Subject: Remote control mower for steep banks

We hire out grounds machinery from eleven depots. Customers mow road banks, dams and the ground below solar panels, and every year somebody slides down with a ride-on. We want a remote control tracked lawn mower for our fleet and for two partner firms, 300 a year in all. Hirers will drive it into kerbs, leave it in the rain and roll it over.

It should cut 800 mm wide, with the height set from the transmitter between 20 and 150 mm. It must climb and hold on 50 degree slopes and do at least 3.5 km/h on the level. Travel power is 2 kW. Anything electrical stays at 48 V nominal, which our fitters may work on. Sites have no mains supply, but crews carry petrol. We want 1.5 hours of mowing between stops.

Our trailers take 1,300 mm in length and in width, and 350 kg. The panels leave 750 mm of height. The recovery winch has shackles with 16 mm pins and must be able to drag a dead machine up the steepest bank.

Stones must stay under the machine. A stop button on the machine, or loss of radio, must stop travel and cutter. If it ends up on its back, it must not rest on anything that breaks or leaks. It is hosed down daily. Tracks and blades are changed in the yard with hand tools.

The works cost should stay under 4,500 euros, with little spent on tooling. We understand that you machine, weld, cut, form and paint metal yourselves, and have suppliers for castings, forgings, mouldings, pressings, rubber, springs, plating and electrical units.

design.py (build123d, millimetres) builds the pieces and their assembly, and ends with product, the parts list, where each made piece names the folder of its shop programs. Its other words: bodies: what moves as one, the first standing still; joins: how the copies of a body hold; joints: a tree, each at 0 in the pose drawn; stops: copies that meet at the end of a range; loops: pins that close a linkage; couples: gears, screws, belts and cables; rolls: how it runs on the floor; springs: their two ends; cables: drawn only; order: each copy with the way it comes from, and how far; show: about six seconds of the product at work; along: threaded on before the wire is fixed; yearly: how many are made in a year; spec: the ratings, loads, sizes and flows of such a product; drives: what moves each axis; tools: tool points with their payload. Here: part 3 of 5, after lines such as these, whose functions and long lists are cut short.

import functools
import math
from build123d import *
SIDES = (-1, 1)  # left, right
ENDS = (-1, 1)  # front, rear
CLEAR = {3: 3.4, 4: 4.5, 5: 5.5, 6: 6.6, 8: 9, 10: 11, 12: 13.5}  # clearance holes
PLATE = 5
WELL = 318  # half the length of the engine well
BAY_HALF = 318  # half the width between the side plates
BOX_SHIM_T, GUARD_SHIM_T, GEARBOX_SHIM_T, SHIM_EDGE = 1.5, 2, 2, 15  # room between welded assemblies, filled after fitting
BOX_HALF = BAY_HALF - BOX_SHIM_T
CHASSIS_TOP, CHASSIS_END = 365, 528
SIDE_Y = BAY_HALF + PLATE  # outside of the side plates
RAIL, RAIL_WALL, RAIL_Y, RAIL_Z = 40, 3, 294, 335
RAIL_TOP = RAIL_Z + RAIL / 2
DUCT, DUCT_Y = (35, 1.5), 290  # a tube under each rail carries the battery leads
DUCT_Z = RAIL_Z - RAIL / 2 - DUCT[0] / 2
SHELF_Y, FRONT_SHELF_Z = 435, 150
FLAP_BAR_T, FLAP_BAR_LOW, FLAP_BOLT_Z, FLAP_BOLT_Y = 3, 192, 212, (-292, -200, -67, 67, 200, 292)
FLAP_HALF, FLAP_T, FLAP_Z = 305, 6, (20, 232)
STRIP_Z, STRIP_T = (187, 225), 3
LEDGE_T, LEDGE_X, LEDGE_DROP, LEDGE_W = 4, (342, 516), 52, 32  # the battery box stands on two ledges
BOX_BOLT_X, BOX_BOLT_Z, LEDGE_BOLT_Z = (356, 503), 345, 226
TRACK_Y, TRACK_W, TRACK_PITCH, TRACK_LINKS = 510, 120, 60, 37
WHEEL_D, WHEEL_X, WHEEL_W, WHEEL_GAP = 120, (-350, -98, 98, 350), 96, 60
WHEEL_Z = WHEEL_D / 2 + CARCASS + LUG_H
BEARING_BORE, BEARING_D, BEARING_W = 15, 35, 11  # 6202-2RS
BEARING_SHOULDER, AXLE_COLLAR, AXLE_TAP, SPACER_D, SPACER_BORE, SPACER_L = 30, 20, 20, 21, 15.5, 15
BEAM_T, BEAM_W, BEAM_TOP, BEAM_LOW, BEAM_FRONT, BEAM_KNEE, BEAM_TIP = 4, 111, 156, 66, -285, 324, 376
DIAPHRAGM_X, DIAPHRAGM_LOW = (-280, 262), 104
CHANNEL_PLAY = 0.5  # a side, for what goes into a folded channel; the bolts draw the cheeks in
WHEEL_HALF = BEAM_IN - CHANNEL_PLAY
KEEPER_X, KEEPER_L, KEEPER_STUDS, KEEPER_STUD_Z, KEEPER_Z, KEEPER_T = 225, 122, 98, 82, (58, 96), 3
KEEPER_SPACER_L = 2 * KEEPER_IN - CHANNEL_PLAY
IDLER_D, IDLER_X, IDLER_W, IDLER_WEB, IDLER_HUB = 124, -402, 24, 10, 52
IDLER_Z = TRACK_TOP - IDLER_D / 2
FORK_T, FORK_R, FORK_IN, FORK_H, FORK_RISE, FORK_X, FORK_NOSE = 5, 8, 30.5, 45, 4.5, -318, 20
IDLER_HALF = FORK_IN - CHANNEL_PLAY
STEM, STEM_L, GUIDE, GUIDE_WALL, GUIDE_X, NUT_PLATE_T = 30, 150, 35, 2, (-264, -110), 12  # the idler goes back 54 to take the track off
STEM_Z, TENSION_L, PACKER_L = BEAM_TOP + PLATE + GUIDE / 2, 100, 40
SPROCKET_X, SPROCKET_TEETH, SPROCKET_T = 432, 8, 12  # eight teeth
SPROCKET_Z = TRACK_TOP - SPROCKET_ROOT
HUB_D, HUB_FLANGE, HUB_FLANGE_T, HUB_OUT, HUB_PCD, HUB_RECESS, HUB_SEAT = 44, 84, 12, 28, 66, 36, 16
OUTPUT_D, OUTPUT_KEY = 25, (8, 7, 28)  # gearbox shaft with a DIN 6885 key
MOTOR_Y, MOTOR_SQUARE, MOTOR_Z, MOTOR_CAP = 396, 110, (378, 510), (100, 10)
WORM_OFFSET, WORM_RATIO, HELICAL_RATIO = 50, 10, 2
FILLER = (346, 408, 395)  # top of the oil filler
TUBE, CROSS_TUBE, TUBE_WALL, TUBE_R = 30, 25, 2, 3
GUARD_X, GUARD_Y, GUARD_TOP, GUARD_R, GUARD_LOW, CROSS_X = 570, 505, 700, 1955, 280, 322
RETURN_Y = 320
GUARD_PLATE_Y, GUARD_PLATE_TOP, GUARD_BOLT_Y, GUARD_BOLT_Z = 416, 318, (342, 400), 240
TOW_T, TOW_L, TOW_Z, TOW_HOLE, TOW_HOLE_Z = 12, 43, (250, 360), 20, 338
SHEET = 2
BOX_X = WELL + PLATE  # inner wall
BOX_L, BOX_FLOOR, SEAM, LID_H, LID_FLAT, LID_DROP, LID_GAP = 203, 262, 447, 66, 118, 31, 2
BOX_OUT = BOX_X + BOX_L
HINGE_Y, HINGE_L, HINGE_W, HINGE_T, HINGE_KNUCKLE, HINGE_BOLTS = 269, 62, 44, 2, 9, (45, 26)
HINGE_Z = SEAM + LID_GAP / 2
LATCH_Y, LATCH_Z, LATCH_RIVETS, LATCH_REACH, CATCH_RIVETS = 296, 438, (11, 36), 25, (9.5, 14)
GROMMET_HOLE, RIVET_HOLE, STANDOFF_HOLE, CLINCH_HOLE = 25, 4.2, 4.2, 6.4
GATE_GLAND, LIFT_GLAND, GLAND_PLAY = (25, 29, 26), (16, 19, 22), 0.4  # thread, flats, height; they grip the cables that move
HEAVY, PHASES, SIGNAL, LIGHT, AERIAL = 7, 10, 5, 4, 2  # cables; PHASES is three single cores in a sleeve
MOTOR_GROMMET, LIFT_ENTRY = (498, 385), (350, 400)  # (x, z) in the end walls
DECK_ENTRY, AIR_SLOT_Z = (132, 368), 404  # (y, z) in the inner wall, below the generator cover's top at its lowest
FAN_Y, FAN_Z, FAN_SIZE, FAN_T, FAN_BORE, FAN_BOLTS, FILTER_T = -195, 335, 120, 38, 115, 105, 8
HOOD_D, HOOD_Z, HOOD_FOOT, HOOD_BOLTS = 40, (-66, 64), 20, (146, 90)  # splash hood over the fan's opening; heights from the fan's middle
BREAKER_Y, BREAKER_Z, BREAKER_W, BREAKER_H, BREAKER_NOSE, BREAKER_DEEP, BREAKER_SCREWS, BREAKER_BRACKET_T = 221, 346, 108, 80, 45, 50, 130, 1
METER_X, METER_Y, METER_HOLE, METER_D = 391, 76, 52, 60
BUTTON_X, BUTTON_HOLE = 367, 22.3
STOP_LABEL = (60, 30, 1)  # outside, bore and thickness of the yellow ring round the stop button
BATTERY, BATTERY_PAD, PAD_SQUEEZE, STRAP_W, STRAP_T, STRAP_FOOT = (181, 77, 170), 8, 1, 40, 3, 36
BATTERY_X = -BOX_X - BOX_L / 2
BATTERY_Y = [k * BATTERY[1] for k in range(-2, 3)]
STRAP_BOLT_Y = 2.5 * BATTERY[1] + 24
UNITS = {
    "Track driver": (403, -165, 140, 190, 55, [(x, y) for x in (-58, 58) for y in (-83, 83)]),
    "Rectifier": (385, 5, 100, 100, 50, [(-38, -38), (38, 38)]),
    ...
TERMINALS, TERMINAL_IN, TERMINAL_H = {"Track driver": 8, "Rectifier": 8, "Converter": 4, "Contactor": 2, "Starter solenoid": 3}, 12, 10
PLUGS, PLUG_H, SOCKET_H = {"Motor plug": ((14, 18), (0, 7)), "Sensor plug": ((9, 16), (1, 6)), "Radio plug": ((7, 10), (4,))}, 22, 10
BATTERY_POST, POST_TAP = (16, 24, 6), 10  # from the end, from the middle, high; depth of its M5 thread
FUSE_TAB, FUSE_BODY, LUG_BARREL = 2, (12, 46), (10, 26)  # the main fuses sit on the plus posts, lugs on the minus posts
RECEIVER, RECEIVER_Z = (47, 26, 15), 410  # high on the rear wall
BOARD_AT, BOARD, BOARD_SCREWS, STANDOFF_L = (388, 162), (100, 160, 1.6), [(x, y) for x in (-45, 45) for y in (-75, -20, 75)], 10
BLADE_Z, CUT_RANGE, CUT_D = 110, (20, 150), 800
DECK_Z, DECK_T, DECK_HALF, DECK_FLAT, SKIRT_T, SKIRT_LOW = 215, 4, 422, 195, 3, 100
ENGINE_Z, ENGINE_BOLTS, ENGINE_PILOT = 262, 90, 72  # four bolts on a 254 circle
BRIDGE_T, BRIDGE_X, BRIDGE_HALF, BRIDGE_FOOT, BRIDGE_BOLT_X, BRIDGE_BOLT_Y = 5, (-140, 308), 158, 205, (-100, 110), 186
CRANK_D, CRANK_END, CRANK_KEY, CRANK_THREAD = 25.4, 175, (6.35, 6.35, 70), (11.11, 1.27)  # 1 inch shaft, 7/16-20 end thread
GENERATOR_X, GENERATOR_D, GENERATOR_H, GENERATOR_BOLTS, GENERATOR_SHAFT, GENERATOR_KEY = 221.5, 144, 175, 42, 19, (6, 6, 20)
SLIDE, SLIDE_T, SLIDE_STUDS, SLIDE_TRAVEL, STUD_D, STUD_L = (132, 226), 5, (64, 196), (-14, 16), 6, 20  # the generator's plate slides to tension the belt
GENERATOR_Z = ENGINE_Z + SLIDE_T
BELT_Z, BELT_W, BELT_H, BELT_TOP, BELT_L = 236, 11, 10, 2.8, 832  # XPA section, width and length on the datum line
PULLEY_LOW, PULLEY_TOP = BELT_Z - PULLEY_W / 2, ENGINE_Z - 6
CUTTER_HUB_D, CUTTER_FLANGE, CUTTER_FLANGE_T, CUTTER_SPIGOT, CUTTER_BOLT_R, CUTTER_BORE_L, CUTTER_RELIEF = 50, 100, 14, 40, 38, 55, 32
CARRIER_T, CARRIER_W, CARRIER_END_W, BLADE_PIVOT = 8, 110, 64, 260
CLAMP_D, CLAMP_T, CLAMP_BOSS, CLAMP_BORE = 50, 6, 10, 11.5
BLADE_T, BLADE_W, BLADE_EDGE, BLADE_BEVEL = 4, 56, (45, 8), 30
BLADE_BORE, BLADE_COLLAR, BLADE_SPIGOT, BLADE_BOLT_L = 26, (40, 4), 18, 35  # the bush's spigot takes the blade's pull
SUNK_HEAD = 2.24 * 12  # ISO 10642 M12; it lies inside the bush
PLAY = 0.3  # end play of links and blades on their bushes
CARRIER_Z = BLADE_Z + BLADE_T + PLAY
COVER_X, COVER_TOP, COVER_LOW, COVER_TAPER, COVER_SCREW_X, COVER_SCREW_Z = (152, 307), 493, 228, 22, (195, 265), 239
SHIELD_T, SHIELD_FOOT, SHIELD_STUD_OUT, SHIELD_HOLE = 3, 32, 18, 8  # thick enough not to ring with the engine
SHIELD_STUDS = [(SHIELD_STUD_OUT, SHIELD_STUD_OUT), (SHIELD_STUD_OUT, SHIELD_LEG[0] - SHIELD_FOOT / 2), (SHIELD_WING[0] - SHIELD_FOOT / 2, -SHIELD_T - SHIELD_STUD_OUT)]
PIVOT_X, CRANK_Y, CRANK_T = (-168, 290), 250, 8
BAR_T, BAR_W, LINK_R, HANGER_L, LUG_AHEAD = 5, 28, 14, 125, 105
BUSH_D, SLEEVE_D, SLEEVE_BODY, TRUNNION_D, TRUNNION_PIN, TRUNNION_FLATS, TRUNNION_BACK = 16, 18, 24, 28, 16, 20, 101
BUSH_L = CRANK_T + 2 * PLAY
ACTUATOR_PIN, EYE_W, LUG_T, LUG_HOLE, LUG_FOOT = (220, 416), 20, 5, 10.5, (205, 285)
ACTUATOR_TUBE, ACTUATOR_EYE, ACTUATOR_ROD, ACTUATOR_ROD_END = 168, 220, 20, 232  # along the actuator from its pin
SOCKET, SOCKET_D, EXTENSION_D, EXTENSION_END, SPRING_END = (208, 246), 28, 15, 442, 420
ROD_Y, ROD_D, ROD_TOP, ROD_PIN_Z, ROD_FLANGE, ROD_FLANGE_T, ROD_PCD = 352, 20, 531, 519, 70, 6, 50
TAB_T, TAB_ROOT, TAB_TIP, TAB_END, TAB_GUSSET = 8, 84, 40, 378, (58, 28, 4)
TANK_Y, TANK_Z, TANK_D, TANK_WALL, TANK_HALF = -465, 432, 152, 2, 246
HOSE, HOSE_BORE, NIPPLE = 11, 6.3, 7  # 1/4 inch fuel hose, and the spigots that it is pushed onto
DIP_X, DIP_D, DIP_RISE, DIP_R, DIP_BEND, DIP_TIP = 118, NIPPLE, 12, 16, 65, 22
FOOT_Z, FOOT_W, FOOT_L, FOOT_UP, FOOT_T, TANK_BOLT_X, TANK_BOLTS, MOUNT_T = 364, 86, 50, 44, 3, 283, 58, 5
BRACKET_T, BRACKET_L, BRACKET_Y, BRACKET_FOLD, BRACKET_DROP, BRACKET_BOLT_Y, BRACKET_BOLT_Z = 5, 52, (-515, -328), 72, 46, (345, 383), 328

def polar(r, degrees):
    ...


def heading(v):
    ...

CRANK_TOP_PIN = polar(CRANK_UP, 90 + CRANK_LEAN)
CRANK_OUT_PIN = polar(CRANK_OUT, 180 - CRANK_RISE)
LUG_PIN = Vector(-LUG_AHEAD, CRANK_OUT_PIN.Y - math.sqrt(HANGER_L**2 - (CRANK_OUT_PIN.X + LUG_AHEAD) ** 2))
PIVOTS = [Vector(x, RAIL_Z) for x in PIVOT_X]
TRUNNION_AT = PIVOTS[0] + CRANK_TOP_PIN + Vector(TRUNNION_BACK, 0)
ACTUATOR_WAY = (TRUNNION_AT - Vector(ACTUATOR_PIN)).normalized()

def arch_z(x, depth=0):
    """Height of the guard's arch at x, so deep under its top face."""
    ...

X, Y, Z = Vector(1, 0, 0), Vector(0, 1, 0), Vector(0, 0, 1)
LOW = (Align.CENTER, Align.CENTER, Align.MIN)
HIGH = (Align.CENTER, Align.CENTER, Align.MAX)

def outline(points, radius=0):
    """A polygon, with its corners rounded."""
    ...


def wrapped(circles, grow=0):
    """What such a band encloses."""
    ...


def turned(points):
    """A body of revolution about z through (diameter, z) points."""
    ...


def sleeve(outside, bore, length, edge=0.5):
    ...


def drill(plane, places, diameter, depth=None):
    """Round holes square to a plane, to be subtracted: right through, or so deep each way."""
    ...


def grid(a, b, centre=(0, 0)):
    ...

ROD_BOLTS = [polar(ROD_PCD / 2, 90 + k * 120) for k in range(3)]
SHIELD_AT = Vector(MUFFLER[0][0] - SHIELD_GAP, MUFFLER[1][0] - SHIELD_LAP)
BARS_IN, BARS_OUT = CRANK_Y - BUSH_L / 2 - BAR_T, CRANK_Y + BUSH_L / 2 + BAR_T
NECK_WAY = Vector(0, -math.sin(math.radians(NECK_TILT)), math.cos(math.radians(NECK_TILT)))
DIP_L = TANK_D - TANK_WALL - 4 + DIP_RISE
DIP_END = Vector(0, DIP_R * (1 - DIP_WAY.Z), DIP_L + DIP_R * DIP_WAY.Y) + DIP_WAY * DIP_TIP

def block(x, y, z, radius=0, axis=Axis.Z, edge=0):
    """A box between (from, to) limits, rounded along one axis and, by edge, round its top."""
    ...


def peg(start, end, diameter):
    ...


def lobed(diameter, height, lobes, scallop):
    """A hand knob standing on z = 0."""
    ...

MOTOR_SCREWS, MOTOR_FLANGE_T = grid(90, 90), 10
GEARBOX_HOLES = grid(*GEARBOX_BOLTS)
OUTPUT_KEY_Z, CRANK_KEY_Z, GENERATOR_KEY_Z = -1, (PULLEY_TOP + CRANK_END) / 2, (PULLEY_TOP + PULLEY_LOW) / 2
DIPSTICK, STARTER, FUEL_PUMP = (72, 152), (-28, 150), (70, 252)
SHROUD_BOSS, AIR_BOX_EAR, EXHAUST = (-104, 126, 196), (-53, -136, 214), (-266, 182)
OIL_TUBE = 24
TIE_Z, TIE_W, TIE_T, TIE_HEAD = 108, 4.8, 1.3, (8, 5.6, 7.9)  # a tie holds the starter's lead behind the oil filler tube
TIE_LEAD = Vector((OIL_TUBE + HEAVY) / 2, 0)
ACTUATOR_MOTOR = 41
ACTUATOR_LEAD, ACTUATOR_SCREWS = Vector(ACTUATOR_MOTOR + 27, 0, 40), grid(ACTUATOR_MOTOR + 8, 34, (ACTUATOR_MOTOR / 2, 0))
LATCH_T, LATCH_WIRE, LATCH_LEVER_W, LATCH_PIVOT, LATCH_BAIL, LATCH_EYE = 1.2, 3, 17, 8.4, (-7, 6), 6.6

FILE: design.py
def make_latch_base():
    wide, ear = LATCH_LEVER_W - 2 * LATCH_T - 0.3, LATCH_EYE - LATCH_T - 0.3
    with BuildPart() as base:
        add(block((-42, ear), (-wide / 2, wide / 2), (0, LATCH_T)))
        with BuildSketch(*[Plane.XZ.offset(s * (wide - LATCH_T) / 2) for s in SIDES]):
            with Locations((0, LATCH_PIVOT)):
                Circle(ear)
                Rectangle(2 * ear, LATCH_PIVOT, align=(Align.CENTER, Align.MAX))
        extrude(amount=LATCH_T / 2, both=True)
        add(peg((0, -LATCH_LEVER_W / 2 - 0.7, LATCH_PIVOT), (0, LATCH_LEVER_W / 2 + 0.7, LATCH_PIVOT), 3))
        add(drill(Plane.XY, [(-x, 0) for x in LATCH_RIVETS], 4.2), mode=Mode.SUBTRACT)
    return base.part


def make_latch_lever():
    top, half = LATCH_PIVOT + LATCH_EYE, LATCH_LEVER_W / 2
    with BuildPart() as lever:
        with BuildSketch(*[Plane.XZ.offset(s * (half - LATCH_T / 2)) for s in SIDES]):
            add(wrapped([(Vector(0, LATCH_PIVOT), LATCH_EYE), (Vector(-34, top - LATCH_T), LATCH_T), (Vector(LATCH_BAIL), 3.4)]))
            for place, size in (((0, LATCH_PIVOT), 3.1), (LATCH_BAIL, LATCH_WIRE + 0.1)):
                with Locations(place):
                    Circle(size / 2, mode=Mode.SUBTRACT)
        extrude(amount=LATCH_T / 2, both=True)
        with BuildSketch(Plane.XZ):
            add(outline([(0, top - LATCH_T), (-40, top - LATCH_T), (-47, top + LATCH_T), (-47, top + 2 * LATCH_T), (-40, top), (0, top)]))
        extrude(amount=half, both=True)
    return lever.part


def make_latch_bail():
    (x, z), y, tip = LATCH_BAIL, 11, LATCH_REACH + LATCH_WIRE / 2
    with BuildPart() as bail:
        with BuildLine():
            path = FilletPolyline((x - 1.5, -y, z), (tip, -y, z), (tip, y, z), (x - 1.5, y, z), radius=3.9)
        with BuildSketch(Plane((x - 1.5, -y, z), z_dir=(1, 0, 0))):
            Circle(LATCH_WIRE / 2)
        sweep(path=path)
        for s in SIDES:
            add(peg((x, s * (LATCH_LEVER_W / 2 - LATCH_T), z), (x, s * y, z), LATCH_WIRE - 0.1))
    return bail.part


def make_latch_catch():
    """The bail bears on the hook at x = 0."""
    top = LATCH_BAIL[1] + 2.3
    with BuildPart() as catch:
        add(block((0.2, 15), (-12.5, 12.5), (0, LATCH_T), 2))
        with BuildSketch(Plane.XZ):
            add(outline([(1.2, 0), (1.2, LATCH_T), (0, LATCH_T), (0, top), (1.6, top + 2), (0.7, top + 2.8), (-LATCH_T, top + 0.4), (-LATCH_T, 0)]))
        extrude(amount=6.25, both=True)
        add(drill(Plane.XY, [(CATCH_RIVETS[0], s * CATCH_RIVETS[1] / 2) for s in SIDES], 4.2), mode=Mode.SUBTRACT)
    return catch.part


def make_fan_frame():
    with BuildPart() as frame:
        with BuildSketch(Plane.XY, Plane.XY.offset(FAN_T - 5)):
            RectangleRounded(FAN_SIZE, FAN_SIZE, 6)
        extrude(amount=5)
        Cylinder(FAN_SIZE / 2 - 0.2, FAN_T, align=LOW)
        Cylinder(FAN_BORE / 2, FAN_T, align=LOW, mode=Mode.SUBTRACT)
        with Locations((0, 0, FAN_T)):  # struts and the motor's base
            Cylinder(24, 4.5, align=HIGH)
            Box(FAN_BORE + 1, 4.6, 4.5, align=HIGH)
            Box(4.6, FAN_BORE + 1, 4.5, align=HIGH)
            Cylinder(4, 24, align=HIGH)
        add(drill(Plane.XY, grid(FAN_BOLTS, FAN_BOLTS), 4.3), mode=Mode.SUBTRACT)
    return frame.part


def make_fan_rotor():
    with BuildPart() as rotor:
        add(turned([(0, 2), (44, 2), (48, 5), (48, FAN_T - 4.7), (8.1, FAN_T - 4.7), (8.1, FAN_T - 24.2), (0, FAN_T - 24.2)]))
        with PolarLocations(37, 5):
            with Locations(Location((0, 0, 17), (35, 0, 0))):
                Box(32, 40, 1.6)
    return rotor.part


def make_fan_guard():
    with BuildPart() as guard:
        with BuildSketch(Plane.XY.offset(1.6)):
            for r in range(58, 10, -7):
                Circle(r)
                Circle(r - 1.8, mode=Mode.SUBTRACT)
        extrude(amount=1.6)
        with BuildSketch():
            for turn in (45, -45):
                Rectangle(FAN_BOLTS * math.sqrt(2), 2, rotation=turn)
            Circle(9)
            with GridLocations(FAN_BOLTS, FAN_BOLTS, 2, 2):
                Circle(4.4)
                Circle(CLEAR[4] / 2, mode=Mode.SUBTRACT)
        extrude(amount=2)
    return guard.part


def make_fan_filter():
    """The cassette round its foam mat."""
    with BuildPart() as cassette:
        with BuildSketch():
            RectangleRounded(FAN_SIZE, FAN_SIZE, 6)
        extrude(amount=2)
        Cylinder(FAN_SIZE / 2, FILTER_T, align=LOW)
        Cylinder(FAN_BORE / 2, FILTER_T, align=LOW, mode=Mode.SUBTRACT)
        with BuildSketch(Plane.XY.offset(FILTER_T)):  # the grid that holds the mat
            with GridLocations(0, 10, 1, 11):
                Rectangle(FAN_SIZE, 1.2)
            with GridLocations(30, 0, 3, 1):
                Rectangle(1.2, FAN_SIZE)
            Circle(FAN_BORE / 2 + 1, mode=Mode.INTERSECT)
        extrude(amount=-2)
        add(drill(Plane.XY, grid(FAN_BOLTS, FAN_BOLTS), CLEAR[4]), mode=Mode.SUBTRACT)
    return cassette.part


def make_breaker():
    """z = 0 is the inside of the wall that its nose stands through."""
    half = BREAKER_W / 2
    with BuildPart() as breaker:
        add(block((-half, half), (-BREAKER_H / 2, BREAKER_H / 2), (-BREAKER_DEEP, 0)))
        add(block((-half, half), (-BREAKER_NOSE / 2, BREAKER_NOSE / 2), (0, 16), 1, Axis.X))
        for k in (-1, 0, 1):
            add(block((k * half / 2 - 0.4, k * half / 2 + 0.4), (-BREAKER_NOSE, BREAKER_NOSE), (15, 16)), mode=Mode.SUBTRACT)
        with Locations((0, 0, -22)):  # terminal mouths
            with GridLocations(half / 2, BREAKER_H, 4, 2):
                Box(13, 20, 13, mode=Mode.SUBTRACT)
    return breaker.part


def make_breaker_handle():
    half = BREAKER_W / 2
    with BuildPart() as handle:
        add(block((2 - half, half - 2), (-20, -11), (21, 28), 2, Axis.X))
        with Locations((0, -10, 16)):
            with GridLocations(half / 2, 0, 4, 1):
                Box(15, 16, 7, align=LOW)
    return handle.part


def make_meter():
    body = METER_HOLE - 0.5
    return turned([(0, -34), (body, -34), (body, 0), (METER_D, 0), (METER_D, 3), (METER_D - 4, 6), (METER_D - 11, 6), (METER_D - 14, 3), (0, 3)])


def make_meter_display():
    with BuildPart() as display:
        add(block((-10, 10), (-19, 19), (3, 4), 2))
    return display.part


def fixing_ring(bore):
    with BuildPart() as ring:
        add(lobed(bore + 9, 6, 12, 1.5))
        Cylinder(bore / 2, 20, mode=Mode.SUBTRACT)
    return ring.part


def make_meter_ring():
    return fixing_ring(METER_HOLE - 0.5)


def make_stop_body():
    return turned([(0, -44), (21, -44), (21, -13), (22, -13), (22, 0), (29.5, 0), (29.5, 9), (27, 11), (18.2, 11), (18.2, 2), (0, 2)])


def make_stop_head():
    return turned([(0, 7), (18, 7), (18, 17), (34, 17), (36, 19), (36, 22), (30, 26), (16, 28), (0, 28.5)])


def make_stop_ring():
    return fixing_ring(22)


def make_stop_label():
    return sleeve(*STOP_LABEL, 0)


def make_battery():
    (l, w, h), (back, y, post) = BATTERY, BATTERY_POST
    with BuildPart() as battery:
        add(block((-l / 2, l / 2), (-w / 2, w / 2), (0, h), 4))
        for s in SIDES:
            add(peg((l / 2 - back, s * y, h), (l / 2 - back, s * y, h + post), 12))
            add(peg((l / 2 - back, s * y, h + post - POST_TAP), (l / 2 - back, s * y, h + post), 5), mode=Mode.SUBTRACT)
    return battery.part


def terminals(name):
    _, _, l, w, h, _ = UNITS[name]
    count = TERMINALS[name]
    return [Vector(TERMINAL_IN - l / 2, (k - (count - 1) / 2) * (w - 10) / count, h) for k in range(count)]


def electric_unit(name, fins=0):
    """A cased unit with tapped M5 feet, cooling fins and terminal studs."""
    _, _, l, w, h, screws = UNITS[name]
    with BuildPart() as unit:
        add(block((-l / 2, l / 2), (-w / 2, w / 2), (0, h), 5))
        if fins:
            with Locations((12, 0, h)):
                with GridLocations(0, (w - 12) / fins, 1, fins):
                    Box(l - 24, (w - 12) / fins - 3, h / 2, mode=Mode.SUBTRACT)
        with Locations(*terminals(name)):
            Cylinder(4, TERMINAL_H, align=LOW)
        add(drill(Plane.XY, screws, 5, 12), mode=Mode.SUBTRACT)
    return unit.part


def plug_section(size, grow=0):
    """One corner is cut off, so that a plug goes in one way only."""
    with BuildSketch() as section:
        Rectangle(size[0] + 2 * grow, size[1] + 2 * grow)
        chamfer(section.vertices().group_by(Axis.X)[-1].sort_by(Axis.Y)[-1], 3)
    return section.sketch


def make_track_driver():
    with BuildPart() as driver:
        add(electric_unit("Track driver", 16))
        for size, places in PLUGS.values():
            for grow, start, mode in ((1.5, 0, Mode.ADD), (0.1, 1, Mode.SUBTRACT)):
                with BuildSketch(*[Plane(terminals("Track driver")[k] + Z * start) for k in places]):
                    add(plug_section(size, grow))
                extrude(amount=SOCKET_H, mode=mode)
    return driver.part


def make_plug(size):
    with BuildPart() as plug:
        with BuildSketch(Plane.XY.offset(1)):
            add(plug_section(size))
        extrude(amount=PLUG_H - 1)
    return plug.part


def make_rectifier():
    return electric_unit("Rectifier", 8)


def make_converter():
    return electric_unit("Converter", 6)


def make_contactor():
    return electric_unit("Contactor")


def make_starter_solenoid():
    return electric_unit("Starter solenoid")


def make_receiver():
    l, w, h = RECEIVER
    return block((-l / 2, l / 2), (-w / 2, w / 2), (0, h), 3, edge=1)


def make_grommet(bore=19):
    lip = GROMMET_HOLE + 5
    return turned([(bore, 2), (lip - 1, 2), (lip, 0), (GROMMET_HOLE, 0), (GROMMET_HOLE, -SHEET), (lip, -SHEET), (lip - 1, -SHEET - 2), (bore, -SHEET - 2)])


def make_blanking_grommet():
    return make_grommet(0)


GLAND_THREAD, GLAND_NUT_T = 9, 5
GENERATOR_CORES = [polar(4.6, 120 * k + 90) for k in range(3)]


def gland(size, cables):
    """Its thread points to -z; the insert under the cap has a hole for each cable (x, y, diameter)."""
    d, flats, high = size
    with BuildPart() as body:
        add(turned([(0, -GLAND_THREAD), (d, -GLAND_THREAD), (d, high - 2), (d - 3, high), (0, high)]))
        for z, thick in ((0, 5), (9, 0.4 * high)):
            with Locations((0, 0, z)):
                add(hexagon(flats, thick))
        add(peg((0, 0, -GLAND_THREAD), (0, 0, high / 2), d - 6), mode=Mode.SUBTRACT)
        for x, y, cable in cables:
            add(drill(Plane.XY, [(x, y)], cable + 0.1), mode=Mode.SUBTRACT)
    return body.part


def make_generator_gland():
    return gland(GATE_GLAND, [(core.X, core.Y, HEAVY) for core in GENERATOR_CORES])


def make_starter_gland():
    return gland(GATE_GLAND, [(0, -4.5, HEAVY), (0, 4.5, HEAVY), (-6.5, 0, SIGNAL)])


def make_lift_gland():
    return gland(LIFT_GLAND, [(0, 0, SIGNAL)])


def gland_nut(size):
    with BuildPart() as nut:
        add(hexagon(size[1] + 3, GLAND_NUT_T))
        Cylinder(size[0] / 2, 3 * GLAND_NUT_T, mode=Mode.SUBTRACT)
    return nut.part


def make_gate_gland_nut():
    return gland_nut(GATE_GLAND)


def make_lift_gland_nut():
    return gland_nut(LIFT_GLAND)


def make_main_fuse():
    """Its tab is screwed onto a battery's post."""
    with BuildPart() as holder:
        add(block((-7, FUSE_BODY[0] + 3), (-7, 7), (0, FUSE_TAB), 2))
        add(block(FUSE_BODY, (-11, 11), (-4, 14), 3))
        add(drill(Plane.XY, [(0, 0)], CLEAR[5]), mode=Mode.SUBTRACT)
    return holder.part


def make_battery_link():
    with BuildPart() as strip:
        with BuildSketch():
            SlotCenterToCenter(BATTERY[1] - 2 * BATTERY_POST[1], 14)
            with GridLocations(BATTERY[1] - 2 * BATTERY_POST[1], 0, 2, 1):
                Circle(CLEAR[5] / 2, mode=Mode.SUBTRACT)
        extrude(amount=FUSE_TAB)
    return strip.part

def make_cable_lug():
    with BuildPart() as lug:
        add(block((-7, LUG_BARREL[0] + 2), (-6, 6), (0, FUSE_TAB), 3))
        add(peg((LUG_BARREL[0], 0, HEAVY / 2), (LUG_BARREL[1], 0, HEAVY / 2), HEAVY + 2))
        add(drill(Plane.XY, [(0, 0)], CLEAR[5]), mode=Mode.SUBTRACT)
    return lug.part


def make_charge_sensor():
    """It clips round the pack's plus lead, which runs along z."""
    with BuildPart() as sensor:
        add(block((-13, 13), (-13, 13), (-7, 7), 4))
        add(drill(Plane.XY, [(0, 0)], HEAVY + 0.1), mode=Mode.SUBTRACT)
    return sensor.part


def make_branch_fuse():
    """In line with its cable, which runs along z."""
    with BuildPart() as holder:
        add(block((-11, 11), (-6, 6), (-16, 16), 3))
        add(drill(Plane.XY, [(0, 0)], LIGHT + 0.1), mode=Mode.SUBTRACT)
    return holder.part


def make_hose_clip():
    with BuildPart() as clip:
        with BuildSketch():
            Circle(HOSE / 2 + 0.8)
            for turn in (-22, 22):
                Rectangle(HOSE / 2 + 6, 0.8, rotation=turn, align=(Align.MIN, Align.CENTER))
            Circle(HOSE / 2, mode=Mode.SUBTRACT)
        extrude(amount=3.5, both=True)
    return clip.part


def make_cable_tie():
    """Drawn shut round the oil filler tube, which runs along z, and the starter's lead."""
    bundle = [(Vector(0, 0), OIL_TUBE / 2), (TIE_LEAD, HEAVY / 2)]
    with BuildPart() as tie:
        with BuildSketch():
            add(wrapped(bundle, TIE_T))
            add(wrapped(bundle), mode=Mode.SUBTRACT)
        extrude(amount=TIE_W / 2, both=True)
        with Locations((0, -(OIL_TUBE + TIE_T + TIE_HEAD[1]) / 2)):
            Box(*TIE_HEAD)
    return tie.part


# ---------------------------------------------------------------- standard parts
HEX = {4: (7, 2.8, 3.2, 5), 5: (8, 3.5, 4.7, 6.2), 6: (10, 4, 5.2, 7), 8: (13, 5.3, 6.8, 9.2), 10: (16, 6.4, 8.4, 11.4), 12: (18, 7.5, 10.8, 14.4), 11.11: (15.9, 7.1, 0, 0)}  # flats, head, nut, lock nut
FLANGED = {5: (8, 5.4, 11.8, 1), 8: (13, 8.1, 18, 1.2), 10: (15, 9.2, 22.3, 1.5)}  # DIN 6921: flats, height, flange, its edge
PAN = {3: (5.6, 2.4), 4: (8, 3.1), 5: (9.5, 3.7)}
FLANGED_NUT = {6: (10, 7.3, 14.2, 1.1), 10: (15, 11.2, 21.8, 1.5), 12: (18, 13.8, 26, 1.8)}  # DIN 6927: flats, height, flange, its edge


def hexagon(flats, height):
    with BuildPart() as head:
        with BuildSketch():
            RegularPolygon(flats / 2, 6, major_radius=False)
        extrude(amount=height)
        add(turned([(0, 0), (1.2 * flats, 0), (1.2 * flats, height - 0.08 * flats), (0.96 * flats, height), (0, height)]), mode=Mode.INTERSECT)
    return head.part


def flanged_hexagon(flats, height, flange, edge):
    top = edge + 0.24 * (flange - flats)
    with BuildPart() as head:
        add(hexagon(flats, height))
        add(turned([(0, 0), (flange, 0), (flange, edge), (flats - 1, top), (0, top)]))
    return head.part


def shank(d, length):
    return turned([(0, -length), (d - 1.2, -length), (d, 0.6 - length), (d, 0), (0, 0)])


@functools.cache
def make_hex_bolt(d, length):
    with BuildPart() as bolt:
        add(hexagon(*HEX[d][:2]))
        add(shank(d, length))
    return bolt.part


@functools.cache
def make_flange_bolt(d, length):
    with BuildPart() as bolt:
        add(flanged_hexagon(*FLANGED[d]))
        add(shank(d, length))
    return bolt.part


def make_flange_nut(d):
    with BuildPart() as nut:
        add(flanged_hexagon(*FLANGED_NUT[d]))
        Cylinder(d / 2, 60, mode=Mode.SUBTRACT)
    return nut.part


def make_blade_bolt():
    return turned([(0, -BLADE_BOLT_L), (9.6, -BLADE_BOLT_L), (12, 1.2 - BLADE_BOLT_L), (12, (12 - SUNK_HEAD) / 2), (SUNK_HEAD, 0), (0, 0)])


def make_clinch_nut():
    return turned([(5, -0.9), (CLINCH_HOLE, -0.9), (CLINCH_HOLE, 0), (8.7, 0), (8.7, 2), (5, 2)])


def make_cap_screw(d, length):
    with BuildPart() as screw:
        add(sleeve({6: 10, 8: 13}[d], 0, d))
        add(shank(d, length))
        with BuildSketch(Plane.XY.offset(d)):
            RegularPolygon({6: 2.5, 8: 3}[d], 6, major_radius=False)
        extrude(amount=-0.55 * d, mode=Mode.SUBTRACT)
    return screw.part


def make_pan_screw(d, length):
    head, height = PAN[d]
    with BuildPart() as screw:
        add(turned([(0, 0), (head, 0), (head, 0.45 * height), (0.6 * head, height), (0, height)]))
        add(shank(d, length))
        with Locations((0, 0, height)):
            Box(0.5 * head, 0.2 * d, height, mode=Mode.SUBTRACT)
            Box(0.2 * d, 0.5 * head, height, mode=Mode.SUBTRACT)
    return screw.part


@functools.cache
def make_nut(d, locking=True):
    flats, _, height, over = HEX[d]
    with BuildPart() as nut:
        add(hexagon(flats, height))
        if locking:
            with Locations((0, 0, height)):
                Cone(0.47 * flats, 0.4 * flats, over - height, align=LOW)
        Cylinder(d / 2, 60, mode=Mode.SUBTRACT)
    return nut.part


def make_washer(bore, outside, thickness):
    return sleeve(outside, bore, thickness, 0)


def make_rivet():
    grip = SHEET + LATCH_T
    return turned([(0, 2.4), (4.6, 1.6), (7, 0), (4, 0), (4, -grip), (7, -grip), (4.6, -grip - 1.6), (0, -grip - 2.4)])


def make_key(key):
    with BuildPart() as piece:
        with BuildSketch():
            SlotOverall(key[2], key[0])
        extrude(amount=key[1])
    return piece.part


def make_bearing_inner():
    return turned([(BEARING_BORE + 1.2, 0), (21.4, 0), (21.4, BEARING_W), (BEARING_BORE + 1.2, BEARING_W), (BEARING_BORE, BEARING_W - 0.6), (BEARING_BORE, 0.6)])


def make_bearing_outer():
    return sleeve(BEARING_D, 22, BEARING_W, 0.6)


def make_standoff():
    return sleeve(4.2, 3, STANDOFF_L + SHEET, 0)


def make_generator_stud():
    return turned([(0, 0), (STUD_D, 0), (STUD_D, STUD_L - 0.6), (STUD_D - 1.2, STUD_L), (0, STUD_L)])


CLEVIS_L = 46


def make_clevis_pin():
    with BuildPart() as pin:
        add(turned([(0, 2), (9, 2), (10, 1.5), (10, 0), (6, 0), (6, 1 - CLEVIS_L), (5, -CLEVIS_L), (0, -CLEVIS_L)]))
        add(drill(Plane.YZ, [(0, 4 - CLEVIS_L)], 2), mode=Mode.SUBTRACT)
    return pin.part


def make_split_pin():
    with BuildPart() as pin:
        add(peg((0, 0, -4), (0, 0, 4), 1.8))
        add(peg((0, -0.9, 5.6), (0, 0.9, 5.6), 4.8))
        for s in SIDES:
            add(peg((0, 0, -3.3), (0, s * 2.6, -4.8), 1.2))
            add(peg((0, s * 2.2, -4.2), (0, s * 4, -26), 1.3))
    return pin.part


# ---------------------------------------------------------------- where every copy stands
CORNERS = [(e, s) for e in ENDS for s in SIDES]
PIVOT_PAIRS = [(s, p) for s in SIDES for p in PIVOTS]


def at(x, y, z, up=Z, along=None):
    """A place with the piece's z along up and its x along along."""
    return Location(Plane((x, y, z), x_dir=along or (Y if abs(up.X) > 0.9 else X), z_dir=up))


def facing(end, x=0, y=0, z=0):
    """For what is drawn toward the rear: turned about for the front. x is counted outward."""
    return Pos(end * x, y, z) * Rot(0, 0, 90 - 90 * end)


def hand(end, side, x):
    """For an upright plate that is drawn at the right."""
    return Pos(end * x, 0, 0) * Rot(0, 0, 90 - 90 * side)


def across(point, side, y, outward=1):
    """On a pin across the machine: point is (x, z), and the piece's z looks outward (1) or inward (-1)."""
    return at(point.X, side * y, point.Y, Y * side * outward)


def on_actuator(side, s=0):
    point = Vector(ACTUATOR_PIN) + ACTUATOR_WAY * s
    return at(point.X, side * RAIL_Y, point.Y, Vector(ACTUATOR_WAY.X, 0, ACTUATOR_WAY.Y), Vector(ACTUATOR_WAY.Y, 0, -ACTUATOR_WAY.X))


def lift(z):
    return Pos(0, 0, z)


def turn_over(z):
    return Pos(0, 0, z) * Rot(180, 0, 0)


WHEELS = [at(x, s * TRACK_Y, WHEEL_Z, Y * s) for s in SIDES for x in WHEEL_X]
IDLERS = [at(IDLER_X, s * TRACK_Y, IDLER_Z, Y * s) for s in SIDES]
# each axle's two ends, looking outward from its spacers
AXLE_ENDS = [place * Rot(turn, 0, 0) * lift(half) for places, half in ((WHEELS, WHEEL_HALF), (IDLERS, IDLER_HALF)) for place in places for turn in (0, 180)]
KEEPER_HOLES = [(s, Vector(e * KEEPER_X + k * KEEPER_STUDS / 2, KEEPER_STUD_Z)) for s in SIDES for e in ENDS for k in ENDS]
BEAM_CAPS = [Pos(0, s * TRACK_Y, BEAM_TOP + PLATE / 2) * Rot(90 - 90 * s, 0, 0) for s in SIDES]
SPROCKETS = [at(SPROCKET_X, s * TRACK_Y, SPROCKET_Z, Y * s, X * -s) for s in SIDES]
MOTORS = [Pos(SPROCKET_X, s * MOTOR_Y, MOTOR_Z[0]) for s in SIDES]
GUARD_HOLES = [at(e * CHASSIS_END, s * y, GUARD_BOLT_Z, X * e) for e, s in CORNERS for y in GUARD_BOLT_Y]
FLAP_HOLES = [at(e * BOX_OUT, y, FLAP_BOLT_Z, X * e) for e in ENDS for y in FLAP_BOLT_Y]
BOX_HOLES = [at(e * x, s * SIDE_Y, BOX_BOLT_Z, Y * s) for e, s in CORNERS for x in BOX_BOLT_X]
LEDGE_HOLES = [at(-x, s * SIDE_Y, LEDGE_BOLT_Z, Y * s) for s in SIDES for x in BOX_BOLT_X]
HINGES = [at(e * BOX_OUT, s * HINGE_Y, HINGE_Z, X * e, Z) for e, s in CORNERS]
HINGE_HOLES = {leaf: [place * Pos(leaf * HINGE_BOLTS[1] / 2, k * HINGE_BOLTS[0] / 2, HINGE_T) for place in HINGES for k in SIDES] for leaf in (-1, 1)}
LATCHES = [at(e * BOX_X, s * LATCH_Y, LATCH_Z, X * -e, Z) for e, s in CORNERS]
FAN_FACES = [at(BOX_OUT, FAN_Y, FAN_Z, X), at(BOX_OUT - SHEET - FAN_T, FAN_Y, FAN_Z, -X)]  # it blows inward
FAN_HOLES = [[place * Pos(u, v, 0) for u, v in grid(FAN_BOLTS, FAN_BOLTS)] for place in FAN_FACES]
HOOD_HOLES = [at(BOX_OUT, y, z, X) for y, z in grid(*HOOD_BOLTS, (FAN_Y, FAN_Z))]
BREAKER = at(BOX_OUT - SHEET, BREAKER_Y, BREAKER_Z, X, Y)
BREAKER_HOLES = [BREAKER * Pos(s * BREAKER_SCREWS / 2, 0, 0) for s in SIDES]
GATES = [at(BOX_X, s * DECK_ENTRY[0], DECK_ENTRY[1], -X) for s in SIDES]
LIFT_ENTRIES = [at(LIFT_ENTRY[0], s * (BOX_HALF - SHEET), LIFT_ENTRY[1], Y * -s) for s in SIDES]
METERS = [Pos(METER_X, s * METER_Y, SEAM + LID_H) for s in SIDES]
BUTTON = Pos(BUTTON_X, 0, SEAM + LID_H)
FLOOR = BOX_FLOOR + SHEET
BATTERIES = [Pos(BATTERY_X, y, FLOOR) for y in BATTERY_Y]
POST_X, LEAD_Z = BATTERY_X + BATTERY[0] / 2 - BATTERY_POST[0], FLOOR + BATTERY[2] + BATTERY_POST[2] + HEAVY / 2
POSTS = {(k, pole): Vector(POST_X, y + pole * BATTERY_POST[1], LEAD_Z - HEAVY / 2) for k, y in enumerate(BATTERY_Y) for pole in (-1, 1)}  # minus and plus
MAIN_FUSES = [at(*POSTS[k, 1], Z, way) for k, way in ((3, -X), (4, Y))]
CABLE_LUGS = [at(*POSTS[k, -1], Z, way) for k, way in ((0, -Y), (4, polar(1, 130)))]
CHARGE_SENSOR = Vector(420, 50, 425)
BRANCH_FUSES = [Vector(462, 160, 292), Vector(440, 270, 354)]
BOARD_HOLES = [Pos(*BOARD_AT, BOX_FLOOR) * Pos(u, v, 0) for u, v in BOARD_SCREWS]
ENGINE, GENERATOR = Pos(0, 0, ENGINE_Z), Pos(GENERATOR_X, 0, GENERATOR_Z)
SLIDE_HOLES = [GENERATOR * Pos(x, y, 0) for x, y in grid(*SLIDE_STUDS)]
ENGINE_SCREWS = [SHROUD_BOSS, AIR_BOX_EAR, (FUEL_PUMP[0], -160, FUEL_PUMP[1]), (FUEL_PUMP[0] - 15, -146, FUEL_PUMP[1] + 32), (22, 166, 76), (40, 166, 76)]
BRIDGE_HOLES = [Pos(x, s * BRIDGE_BOLT_Y, DECK_Z) for x in BRIDGE_BOLT_X for s in SIDES]
SHIELD = Pos(SHIELD_AT) * lift(DECK_Z)
SHIELD_HOLES = [SHIELD * Pos(x, y, 0) for x, y in SHIELD_STUDS]
TIE = ENGINE * Pos(*DIPSTICK, TIE_Z)
RODS = [Pos(0, s * ROD_Y, DECK_Z) * Rot(0, 0, 90 - 90 * s) for s in SIDES]
ROD_HOLES = [place * Pos(p) for place in RODS for p in ROD_BOLTS]
BLADES = [facing(e, BLADE_PIVOT, 0, BLADE_Z) for e in ENDS]
HANGER_PINS = [(s, p + pin) for pin in (CRANK_OUT_PIN, LUG_PIN) for s, p in PIVOT_PAIRS]
HANGER_FACES = ((CRANK_Y - CRANK_T / 2 - BUSH_L, -1), (CRANK_Y + CRANK_T / 2, 1))  # the upper bolts go in from inside, the lower from outside
TRUNNIONS = [at(TRUNNION_AT.X, s * RAIL_Y, TRUNNION_AT.Y, Y * s, Vector(ACTUATOR_WAY.X, 0, ACTUATOR_WAY.Y)) for s in SIDES]
TANK = Pos(0, TANK_Y, TANK_Z)
NECK = TANK * at(0, 0, 0, NECK_WAY)
DIP = TANK * Pos(DIP_X, 0, TANK_D / 2 + DIP_RISE - DIP_L)
DIP_OUT = DIP.position + DIP_END
TANK_HOLES = [Pos(e * TANK_BOLT_X, TANK_Y + s * TANK_BOLTS / 2, FOOT_Z) for e, s in CORNERS]
BRACKET_HOLES = [at(e * WELL, -y, BRACKET_BOLT_Z, X * e) for e in ENDS for y in BRACKET_BOLT_Y]
CROSS_TILT = math.degrees(math.asin(CROSS_X / (GUARD_R - TUBE / 2)))
LUG_SPAN = EYE_W / 2 + 0.6 + LUG_T  # outside of an actuator lug, from the rail's middle


def key_on(place, shaft, key, z):
    return place * at(shaft / 2 - 0.55 * key[1], 0, z, X, Z)


def tab_edge(end):
    """Just inside a slanted edge of a rod tab, with x along it from the rail."""
    root = Vector(end * TAB_ROOT / 2, RAIL_Y + RAIL / 2 - ROD_Y)
    way = (Vector(end * TAB_TIP / 2, TAB_END - ROD_Y) - root).normalized()
    return at(*root, Z, way) * Pos(TAB_GUSSET[2] * abs(way.X / way.Y), end * TAB_GUSSET[2] / 2, 0)


PLACES = {
    # chassis
    "Bulkhead": [Pos(e * (WELL + PLATE / 2), 0, 0) for e in ENDS],
    "Side rail": [Pos(0, s * RAIL_Y, RAIL_Z) for s in SIDES],
    "Rail sleeve": [across(p, s, RAIL_Y - RAIL / 2) for s, p in PIVOT_PAIRS],
    "Cable duct": [at(-WELL, s * DUCT_Y, DUCT_Z, X) for s in SIDES],
    "Front side plate left": [Pos(0, -BAY_HALF, 0)],
    "Front side plate right": [Pos(0, BAY_HALF, 0)],
    "Rear side plate left": [Pos(0, -BAY_HALF, 0)],
    "Rear side plate right": [Pos(0, BAY_HALF, 0)],
    "End plate": [hand(e, s, CHASSIS_END + PLATE / 2) for e, s in CORNERS],
    "Gearbox cheek": [Pos(0, s * (SHELF_Y + PLATE / 2), 0) for s in SIDES],
    "Flap bar": [facing(e, BOX_OUT - FLAP_BAR_T / 2) for e in ENDS],
    "Track beam": [Pos(0, s * TRACK_Y, 0) for s in SIDES],
    "Beam diaphragm": [Pos(x, s * TRACK_Y, 0) for s in SIDES for x in DIAPHRAGM_X],
    "Front beam cap": BEAM_CAPS,
    "Rear beam cap": BEAM_CAPS,
    "Guide packer": [Pos(GUIDE_X[1] - PACKER_L / 2, s * TRACK_Y, BEAM_TOP) for s in SIDES],
    "Tension guide": [Pos(GUIDE_X[0], s * TRACK_Y, STEM_Z) for s in SIDES],
    "Tension plate": [Pos(GUIDE_X[1], s * TRACK_Y, STEM_Z) for s in SIDES],
    "Rod tab": [place * lift(RAIL_TOP - DECK_Z) for place in RODS],
    "Tab gusset": [place * lift(RAIL_TOP - TAB_T - DECK_Z) * tab_edge(e) for place in RODS for e in ENDS],
    "Actuator lug": [Pos(ACTUATOR_PIN[0], s * RAIL_Y + k * (LUG_SPAN - LUG_T / 2), ACTUATOR_PIN[1]) for s in SIDES for k in SIDES],
    "Guide bush": [Pos(0, s * ROD_Y, RAIL_TOP) for s in SIDES],
    "Flap": [facing(e, BOX_OUT) for e in ENDS],
    "Flap strip": [facing(e, BOX_OUT + FLAP_T) for e in ENDS],
    "Flap bolt": [place * lift(FLAP_T + STRIP_T) for place in FLAP_HOLES],
    "Flap nut": [place * turn_over(-FLAP_BAR_T) for place in FLAP_HOLES],
    "Box ledge": [Pos(-sum(BOX_BOLT_X) / 2, s * BAY_HALF, BOX_FLOOR) * Rot(0, 0, 90 - 90 * s) for s in SIDES],
    "Ledge bolt": LEDGE_HOLES,
    "Ledge nut": [place * turn_over(-PLATE - LEDGE_T) for place in LEDGE_HOLES],
    # running gear
    "Road wheel": WHEELS,
    "Idler": IDLERS,
    "Wheel axle": WHEELS,
    "Idler axle": IDLERS,
    "Bearing outer ring": [place * lift(-SPACER_L - BEARING_W) for place in AXLE_ENDS],
    "Bearing inner ring": [place * lift(-SPACER_L - BEARING_W) for place in AXLE_ENDS],
    "Bearing spacer": [place * lift(-SPACER_L) for place in AXLE_ENDS],
    "Axle bolt": [place * lift(CHANNEL_PLAY + (BEAM_T if k < 2 * len(WHEELS) else FORK_T)) for k, place in enumerate(AXLE_ENDS)],
    "Track keeper": [Pos(e * KEEPER_X, s * TRACK_Y, 0) for s in SIDES for e in ENDS],
    "Keeper spacer": [across(p, s, TRACK_Y - KEEPER_SPACER_L / 2) for s, p in KEEPER_HOLES],
    "Keeper bolt": [across(p, s, TRACK_Y - BEAM_W / 2, -1) for s, p in KEEPER_HOLES],
    "Keeper nut": [across(p, s, TRACK_Y + BEAM_W / 2) for s, p in KEEPER_HOLES],
    "Idler fork": [Pos(IDLER_X, s * TRACK_Y, IDLER_Z) for s in SIDES],
    "Fork stem": [Pos(FORK_X, s * TRACK_Y, STEM_Z) for s in SIDES],
    "Tension screw": [at(FORK_X + STEM_L + TENSION_L, s * TRACK_Y, STEM_Z, X) for s in SIDES],
    "Tension nut": [at(GUIDE_X[1] + NUT_PLATE_T, s * TRACK_Y, STEM_Z, X) for s in SIDES],
    "Track": [Pos(0, s * TRACK_Y, 0) * Rot(90, 0, 0) for s in SIDES],
    "Sprocket": SPROCKETS,
    "Sprocket hub": SPROCKETS,
    "Sprocket bolt": [place * Pos(polar(HUB_PCD / 2, 90 + k * 120)) * lift(SPROCKET_T / 2) for place in SPROCKETS for k in range(3)],
    "Sprocket key": [key_on(place, OUTPUT_D, OUTPUT_KEY, OUTPUT_KEY_Z) for place in SPROCKETS],
    "Hub washer": [place * lift(HUB_SEAT) for place in SPROCKETS],
    "Hub bolt": [place * lift(HUB_SEAT + 2.5) for place in SPROCKETS],
    # gearmotors
    "Gearbox housing left": [Pos(SPROCKET_X, 0, SPROCKET_Z)],
    "Gearbox housing right": [Pos(SPROCKET_X, 0, SPROCKET_Z)],
    "Oil filler cap": [Pos(FILLER[0], s * FILLER[1], FILLER[2]) for s in SIDES],
    "Worm wheel": SPROCKETS,
    "Worm shaft": [Pos(SPROCKET_X - WORM_OFFSET, s * MOTOR_Y, SPROCKET_Z) for s in SIDES],
    "Motor case": MOTORS,
    "Motor stator": MOTORS,
    "Motor rotor": MOTORS,
    "Motor brake": MOTORS,
    "Motor screw": [place * Pos(x, y, MOTOR_FLANGE_T) for place in MOTORS for x, y in MOTOR_SCREWS],
    "Gearbox shim": [at(SPROCKET_X, s * SIDE_Y, SPROCKET_Z, Y * s) for s in SIDES],
    "Gearbox bolt": [at(SPROCKET_X + x, s * y, SPROCKET_Z + z, Y * s * way) for y, way in ((SHELF_Y + PLATE, 1), (BAY_HALF, -1)) for s in SIDES for x, z in GEARBOX_HOLES],
    # guard
    "Guard arch": [Pos(0, s * (GUARD_Y - TUBE / 2), GUARD_TOP - TUBE / 2) for s in SIDES],
    "Guard cross tube": [Pos(e * CROSS_X, 0, arch_z(CROSS_X, CROSS_TUBE / 2 + 1)) * Rot(0, e * CROSS_TILT, 0) for e in ENDS],
    "Guard leg right": [facing(e, GUARD_X - TUBE / 2, e * (GUARD_Y - TUBE / 2), GUARD_LOW + TUBE / 2) for e in ENDS],
    "Guard leg left": [facing(e, GUARD_X - TUBE / 2, -e * (GUARD_Y - TUBE / 2), GUARD_LOW + TUBE / 2) for e in ENDS],
    "Guard return": [hand(e, s, GUARD_X - TUBE / 2) * Pos(0, RETURN_Y, GUARD_LOW + TUBE / 2) for e, s in CORNERS],
    "Front guard plate": [hand(-1, s, GUARD_X - TUBE - PLATE / 2) for s in SIDES],
    "Rear guard plate": [hand(1, s, GUARD_X - TUBE - PLATE / 2) for s in SIDES],
    "Tow lug": [Pos(GUARD_X - TUBE - PLATE + 1, s * (RETURN_Y - TOW_T / 2), 0) for s in SIDES],
    "Guard shim": [at(e * (CHASSIS_END + PLATE), s * sum(GUARD_BOLT_Y) / 2, GUARD_BOLT_Z, X * e) for e, s in CORNERS],
    "Guard bolt": [place * lift(2 * PLATE + GUARD_SHIM_T) for place in GUARD_HOLES],
    "Guard nut": [place * turn_over(0) for place in GUARD_HOLES],
    # boxes and lids
    "Battery box": [facing(-1, BOX_X)],
    "Control box": [facing(1, BOX_X)],
    "Battery box wall": [facing(-1, BOX_X)],
    "Control box wall": [facing(1, BOX_X)],
    "Battery box end": [facing(-1, BOX_X, s * (BOX_HALF - SHEET / 2)) for s in SIDES],
    "Control box end": [facing(1, BOX_X, s * (BOX_HALF - SHEET / 2)) for s in SIDES],
    "Battery lid": [facing(-1, BOX_X, 0, SEAM)],
    "Control lid": [facing(1, BOX_X, 0, SEAM)],
    "Lid end": [facing(e, BOX_X, s * (BOX_HALF - SHEET / 2), SEAM) for e, s in CORNERS],
    "Box bolt": BOX_HOLES,
    "Box nut": [place * turn_over(-PLATE - BOX_SHIM_T - SHEET) for place in BOX_HOLES],
    "Box shim": [at(e * sum(BOX_BOLT_X) / 2, s * BOX_HALF, BOX_BOLT_Z, Y * s) for e, s in CORNERS],
    "Lid gasket": [facing(e, BOX_X, 0, SEAM) for e in ENDS],
    "Hinge fixed leaf": HINGES,
    "Hinge moving leaf": HINGES,
    "Box hinge bolt": HINGE_HOLES[-1],

    "Box hinge nut": [place * turn_over(-HINGE_T - SHEET) for place in HINGE_HOLES[-1]],
    "Lid hinge bolt": HINGE_HOLES[1],
    "Lid hinge nut": [place * turn_over(-HINGE_T - SHEET) for place in HINGE_HOLES[1]],
    "Latch base": LATCHES,
    "Latch lever": LATCHES,
    "Latch bail": LATCHES,
    "Latch catch": [place * Pos(LATCH_REACH, 0, 0) for place in LATCHES],
    "Latch rivet": [place * Pos(-x, 0, LATCH_T) for place in LATCHES for x in LATCH_RIVETS],
    "Catch rivet": [place * Pos(LATCH_REACH + CATCH_RIVETS[0], s * CATCH_RIVETS[1] / 2, LATCH_T) for place in LATCHES for s in SIDES],
    "Rail grommet": [at(e * BOX_X, s * DUCT_Y, DUCT_Z, X * -e) for e, s in CORNERS],
    "Cable grommet": [at(MOTOR_GROMMET[0], s * BOX_HALF, MOTOR_GROMMET[1], Y * s) for s in SIDES],
    "Generator gland": GATES[:1],
    "Starter gland": GATES[1:],
    "Gate gland nut": [place * turn_over(-SHEET) for place in GATES],
    "Lift gland": LIFT_ENTRIES,
    "Lift gland nut": [place * turn_over(-SHEET) for place in LIFT_ENTRIES],
    "Blanking grommet": [at(-MOTOR_GROMMET[0], s * BOX_HALF, MOTOR_GROMMET[1], Y * s) for s in SIDES],
    # electrics
    "Traction battery": BATTERIES[:4],
    "Starter battery": BATTERIES[4:],
    "Battery pad": [Pos(BATTERY_X, 0, FLOOR + BATTERY[2] - PAD_SQUEEZE)] + [at(BATTERY_X + e * (BOX_L / 2 - SHEET), 0, FLOOR + STRAP_W, X * -e, Z) for e in ENDS],
    "Main fuse": MAIN_FUSES,
    "Battery link": [Pos((POSTS[k, 1] + POSTS[k + 1, -1]) / 2) * Rot(0, 0, 90) for k in range(3)],
    "Cable lug": CABLE_LUGS,
    "Post screw": [Pos(point) * lift(FUSE_TAB) for point in POSTS.values()],
    "Charge sensor": [at(*CHARGE_SENSOR, Y)],
    "Branch fuse": [at(*point, way) for point, way in zip(BRANCH_FUSES, (Y, Z))],
    "Battery strap": [Pos(BATTERY_X, 0, FLOOR)],
    "Strap bolt": [Pos(BATTERY_X, s * STRAP_BOLT_Y, 0) * turn_over(BOX_FLOOR) for s in SIDES],
    "Strap nut": [Pos(BATTERY_X, s * STRAP_BOLT_Y, FLOOR + STRAP_T) for s in SIDES],
    **{name: [Pos(x, y, FLOOR)] for name, (x, y, *_) in UNITS.items()},
    "Unit screw": [Pos(x + u, y + v, 0) * turn_over(BOX_FLOOR) for x, y, *_, screws in UNITS.values() for u, v in screws],
    **{name: [Pos(*UNITS["Track driver"][:2], FLOOR) * Pos(terminals("Track driver")[k]) for k in places] for name, (_, places) in PLUGS.items()},
    "Receiver": [at(BOX_OUT - SHEET, 0, RECEIVER_Z, -X)],
    "Standoff": BOARD_HOLES,
    "Relay board": [Pos(*BOARD_AT, FLOOR + STANDOFF_L)],
    "Board screw": [place * lift(SHEET + STANDOFF_L + BOARD[2]) for place in BOARD_HOLES],
    "Fan frame": [at(BOX_OUT - SHEET, FAN_Y, FAN_Z, -X)],
    "Fan rotor": [at(BOX_OUT - SHEET, FAN_Y, FAN_Z, -X)],
    "Fan guard": FAN_FACES[:1],
    "Fan filter": FAN_FACES[1:],
    "Fan hood": [Pos(BOX_OUT, FAN_Y, FAN_Z)],
    "Hood bolt": [place * lift(SHEET) for place in HOOD_HOLES],
    "Hood nut": [place * turn_over(-SHEET) for place in HOOD_HOLES],
    "Fan screw": [place * lift(2) for holes in FAN_HOLES for place in holes],
    "Fan nut": [place * turn_over(-wall - 5) for holes, wall in zip(FAN_HOLES, (SHEET, 0)) for place in holes],
    "Breaker": [BREAKER],
    "Breaker handle": [BREAKER],
    "Breaker bracket": [at(BOX_OUT - SHEET, BREAKER_Y, BREAKER_Z, -X, Z)],
    "Breaker screw": [place * lift(SHEET) for place in BREAKER_HOLES],
    "Breaker nut": [place * turn_over(-BREAKER_BRACKET_T) for place in BREAKER_HOLES],
    "Meter": METERS,
    "Meter display": METERS,
    "Meter ring": [place * turn_over(-SHEET) for place in METERS],
    "Stop button body": [BUTTON],
    "Stop button head": [BUTTON],
    "Stop button ring": [BUTTON * turn_over(-SHEET)],
    "Stop label": [BUTTON],
    # deck, engine and cutter
    "Deck top": [lift(DECK_Z)],
    "Deck skirt": [facing(s, 0, 0, SKIRT_LOW) for s in SIDES],
    "Deck lip": [facing(e, DECK_HALF - SKIRT_T / 2, 0, DECK_Z - DECK_T) for e in ENDS],
    "Deck doubler": [place * lift(-DECK_T) for place in RODS],
    "Deck lug": [Pos((p + LUG_PIN).X, s * CRANK_Y, (p + LUG_PIN).Y) for s, p in PIVOT_PAIRS],
    "Heat shield": [SHIELD],
    "Shield stud": [place * lift(-DECK_T) for place in SHIELD_HOLES],
    "Shield nut": [place * lift(SHIELD_T) for place in SHIELD_HOLES],
    "Engine bridge": [lift(DECK_Z)],
    "Bridge bolt": [place * lift(BRIDGE_T) for place in BRIDGE_HOLES],
    "Bridge nut": [place * turn_over(-DECK_T) for place in BRIDGE_HOLES],
    **{name: [ENGINE] for name in ("Crankcase", "Crankshaft", "Engine shroud", "Fan ring", "Engine grille", "Valve cover", "Air cleaner", "Carburettor", "Fuel pump", "Muffler", "Starter")},
    "Dipstick": [ENGINE * Pos(*DIPSTICK, 256)],
    "Cable tie": [TIE],
    "Engine screw": [ENGINE * at(*point, Y * math.copysign(1, point[1])) for point in ENGINE_SCREWS],
    "Engine bolt": [ENGINE * Pos(x, y, 0) * turn_over(-BRIDGE_T) for x, y in grid(2 * ENGINE_BOLTS, 2 * ENGINE_BOLTS)],
    "Generator case": [GENERATOR],
    "Generator rotor": [GENERATOR],
    "Generator plate": [GENERATOR * lift(-SLIDE_T)],
    "Generator stud": [place * lift(-SLIDE_T - BRIDGE_T) for place in SLIDE_HOLES],
    "Generator washer": SLIDE_HOLES,
    "Generator nut": [place * lift(1.6) for place in SLIDE_HOLES],
    "Generator bolt": [GENERATOR * Pos(x, y, 0) * turn_over(-SLIDE_T) for x, y in grid(2 * GENERATOR_BOLTS, 2 * GENERATOR_BOLTS)],
    "Crank key": [key_on(lift(0), CRANK_D, CRANK_KEY, CRANK_KEY_Z)],
    "Generator key": [key_on(Pos(GENERATOR_X, 0, 0), GENERATOR_SHAFT, GENERATOR_KEY, GENERATOR_KEY_Z)],
    "Engine pulley": [lift(PULLEY_LOW)],
    "Generator pulley": [Pos(GENERATOR_X, 0, PULLEY_LOW)],
    "Pulley washer": [Pos(GENERATOR_X, 0, 0) * turn_over(PULLEY_LOW)],
    "Pulley bolt": [Pos(GENERATOR_X, 0, 0) * turn_over(PULLEY_LOW - 2)],
    "Belt": [lift(BELT_Z)],
    "Generator cover": [lift(0)],
    "Cover bolt": [at(x, s * (BRIDGE_HALF + SHEET), COVER_SCREW_Z, Y * s) for s in SIDES for x in COVER_SCREW_X],
    "Cutter hub": [lift(CARRIER_Z + CARRIER_T)],
    "Blade carrier": [lift(CARRIER_Z)],
    "Carrier bolt": [Pos(e * CUTTER_BOLT_R, 0, 0) * turn_over(CARRIER_Z) for e in ENDS],
    "Clamp washer": [turn_over(CARRIER_Z)],
    "Crank bolt": [turn_over(CARRIER_Z - CLAMP_T)],
    "Blade": BLADES,
    "Blade bush": [place * lift(-BLADE_COLLAR[1] - PLAY) for place in BLADES],
    "Blade bolt": [place * turn_over(-BLADE_COLLAR[1] - PLAY) for place in BLADES],
    "Blade nut": [place * lift(BLADE_T + PLAY + CARRIER_T) for place in BLADES],
    # lift
    "Bell crank": [Pos(p.X, s * CRANK_Y, p.Y) for s, p in PIVOT_PAIRS],
    "Pivot sleeve": [across(p, s, CRANK_Y - BUSH_L / 2) for s, p in PIVOT_PAIRS],
    "Pivot washer": [across(p, s, CRANK_Y - BUSH_L / 2, -1) for s, p in PIVOT_PAIRS],
    "Pivot bolt": [across(p, s, CRANK_Y - BUSH_L / 2 - 2.5, -1) for s, p in PIVOT_PAIRS],
    "Rail washer": [across(p, s, RAIL_Y + RAIL / 2) for s, p in PIVOT_PAIRS],
    "Pivot nut": [across(p, s, RAIL_Y + RAIL / 2 + 2.5) for s, p in PIVOT_PAIRS],
    "Link bar": [Pos(TRUNNION_AT.X - TRUNNION_BACK, s * y, TRUNNION_AT.Y) for s in SIDES for y in (BARS_IN + BAR_T / 2, BARS_OUT - BAR_T / 2)],
    "Bar bush": [across(p + CRANK_TOP_PIN, s, CRANK_Y - BUSH_L / 2) for s, p in PIVOT_PAIRS],
    "Bar bolt": [across(p + CRANK_TOP_PIN, s, BARS_OUT) for s, p in PIVOT_PAIRS],
    "Bar nut": [across(p + CRANK_TOP_PIN, s, BARS_IN, -1) for s, p in PIVOT_PAIRS],
    "Hanger": [Pos((p + CRANK_OUT_PIN).X, s * (CRANK_Y - CRANK_T - PLAY), (p + CRANK_OUT_PIN).Y) * Rot(0, -heading(LUG_PIN - CRANK_OUT_PIN), 0) for s, p in PIVOT_PAIRS],
    "Hanger bush": [across(p, s, CRANK_Y - CRANK_T / 2, -1) for s, p in HANGER_PINS],
    "Hanger bolt": [across(p, s, *HANGER_FACES[k >= len(PIVOT_PAIRS)]) for k, (s, p) in enumerate(HANGER_PINS)],
    "Hanger nut": [across(p, s, *HANGER_FACES[k < len(PIVOT_PAIRS)]) for k, (s, p) in enumerate(HANGER_PINS)],
    "Actuator housing": [on_actuator(s) for s in SIDES],
    "Actuator motor cap": [on_actuator(s) * Pos(ACTUATOR_MOTOR, 0, 0) for s in SIDES],
    "Actuator screw": [on_actuator(s) * Pos(x, y, 0) * turn_over(22) for s in SIDES for x, y in ACTUATOR_SCREWS],
    "Actuator rod": [on_actuator(s) for s in SIDES],
    "Actuator bolt": [across(Vector(ACTUATOR_PIN), s, RAIL_Y - LUG_SPAN, -1) for s in SIDES],
    "Actuator nut": [across(Vector(ACTUATOR_PIN), s, RAIL_Y + LUG_SPAN) for s in SIDES],
    "Rod extension": [on_actuator(s, SOCKET[0]) for s in SIDES],
    "Socket screw": [on_actuator(s, ACTUATOR_EYE) * at(SOCKET_D / 2, 0, 0, X) for s in SIDES],
    "Socket nut": [on_actuator(s, ACTUATOR_EYE) * at(-SOCKET_D / 2, 0, 0, -X) for s in SIDES],
    "Float spring": [on_actuator(s, SOCKET[1]) for s in SIDES],
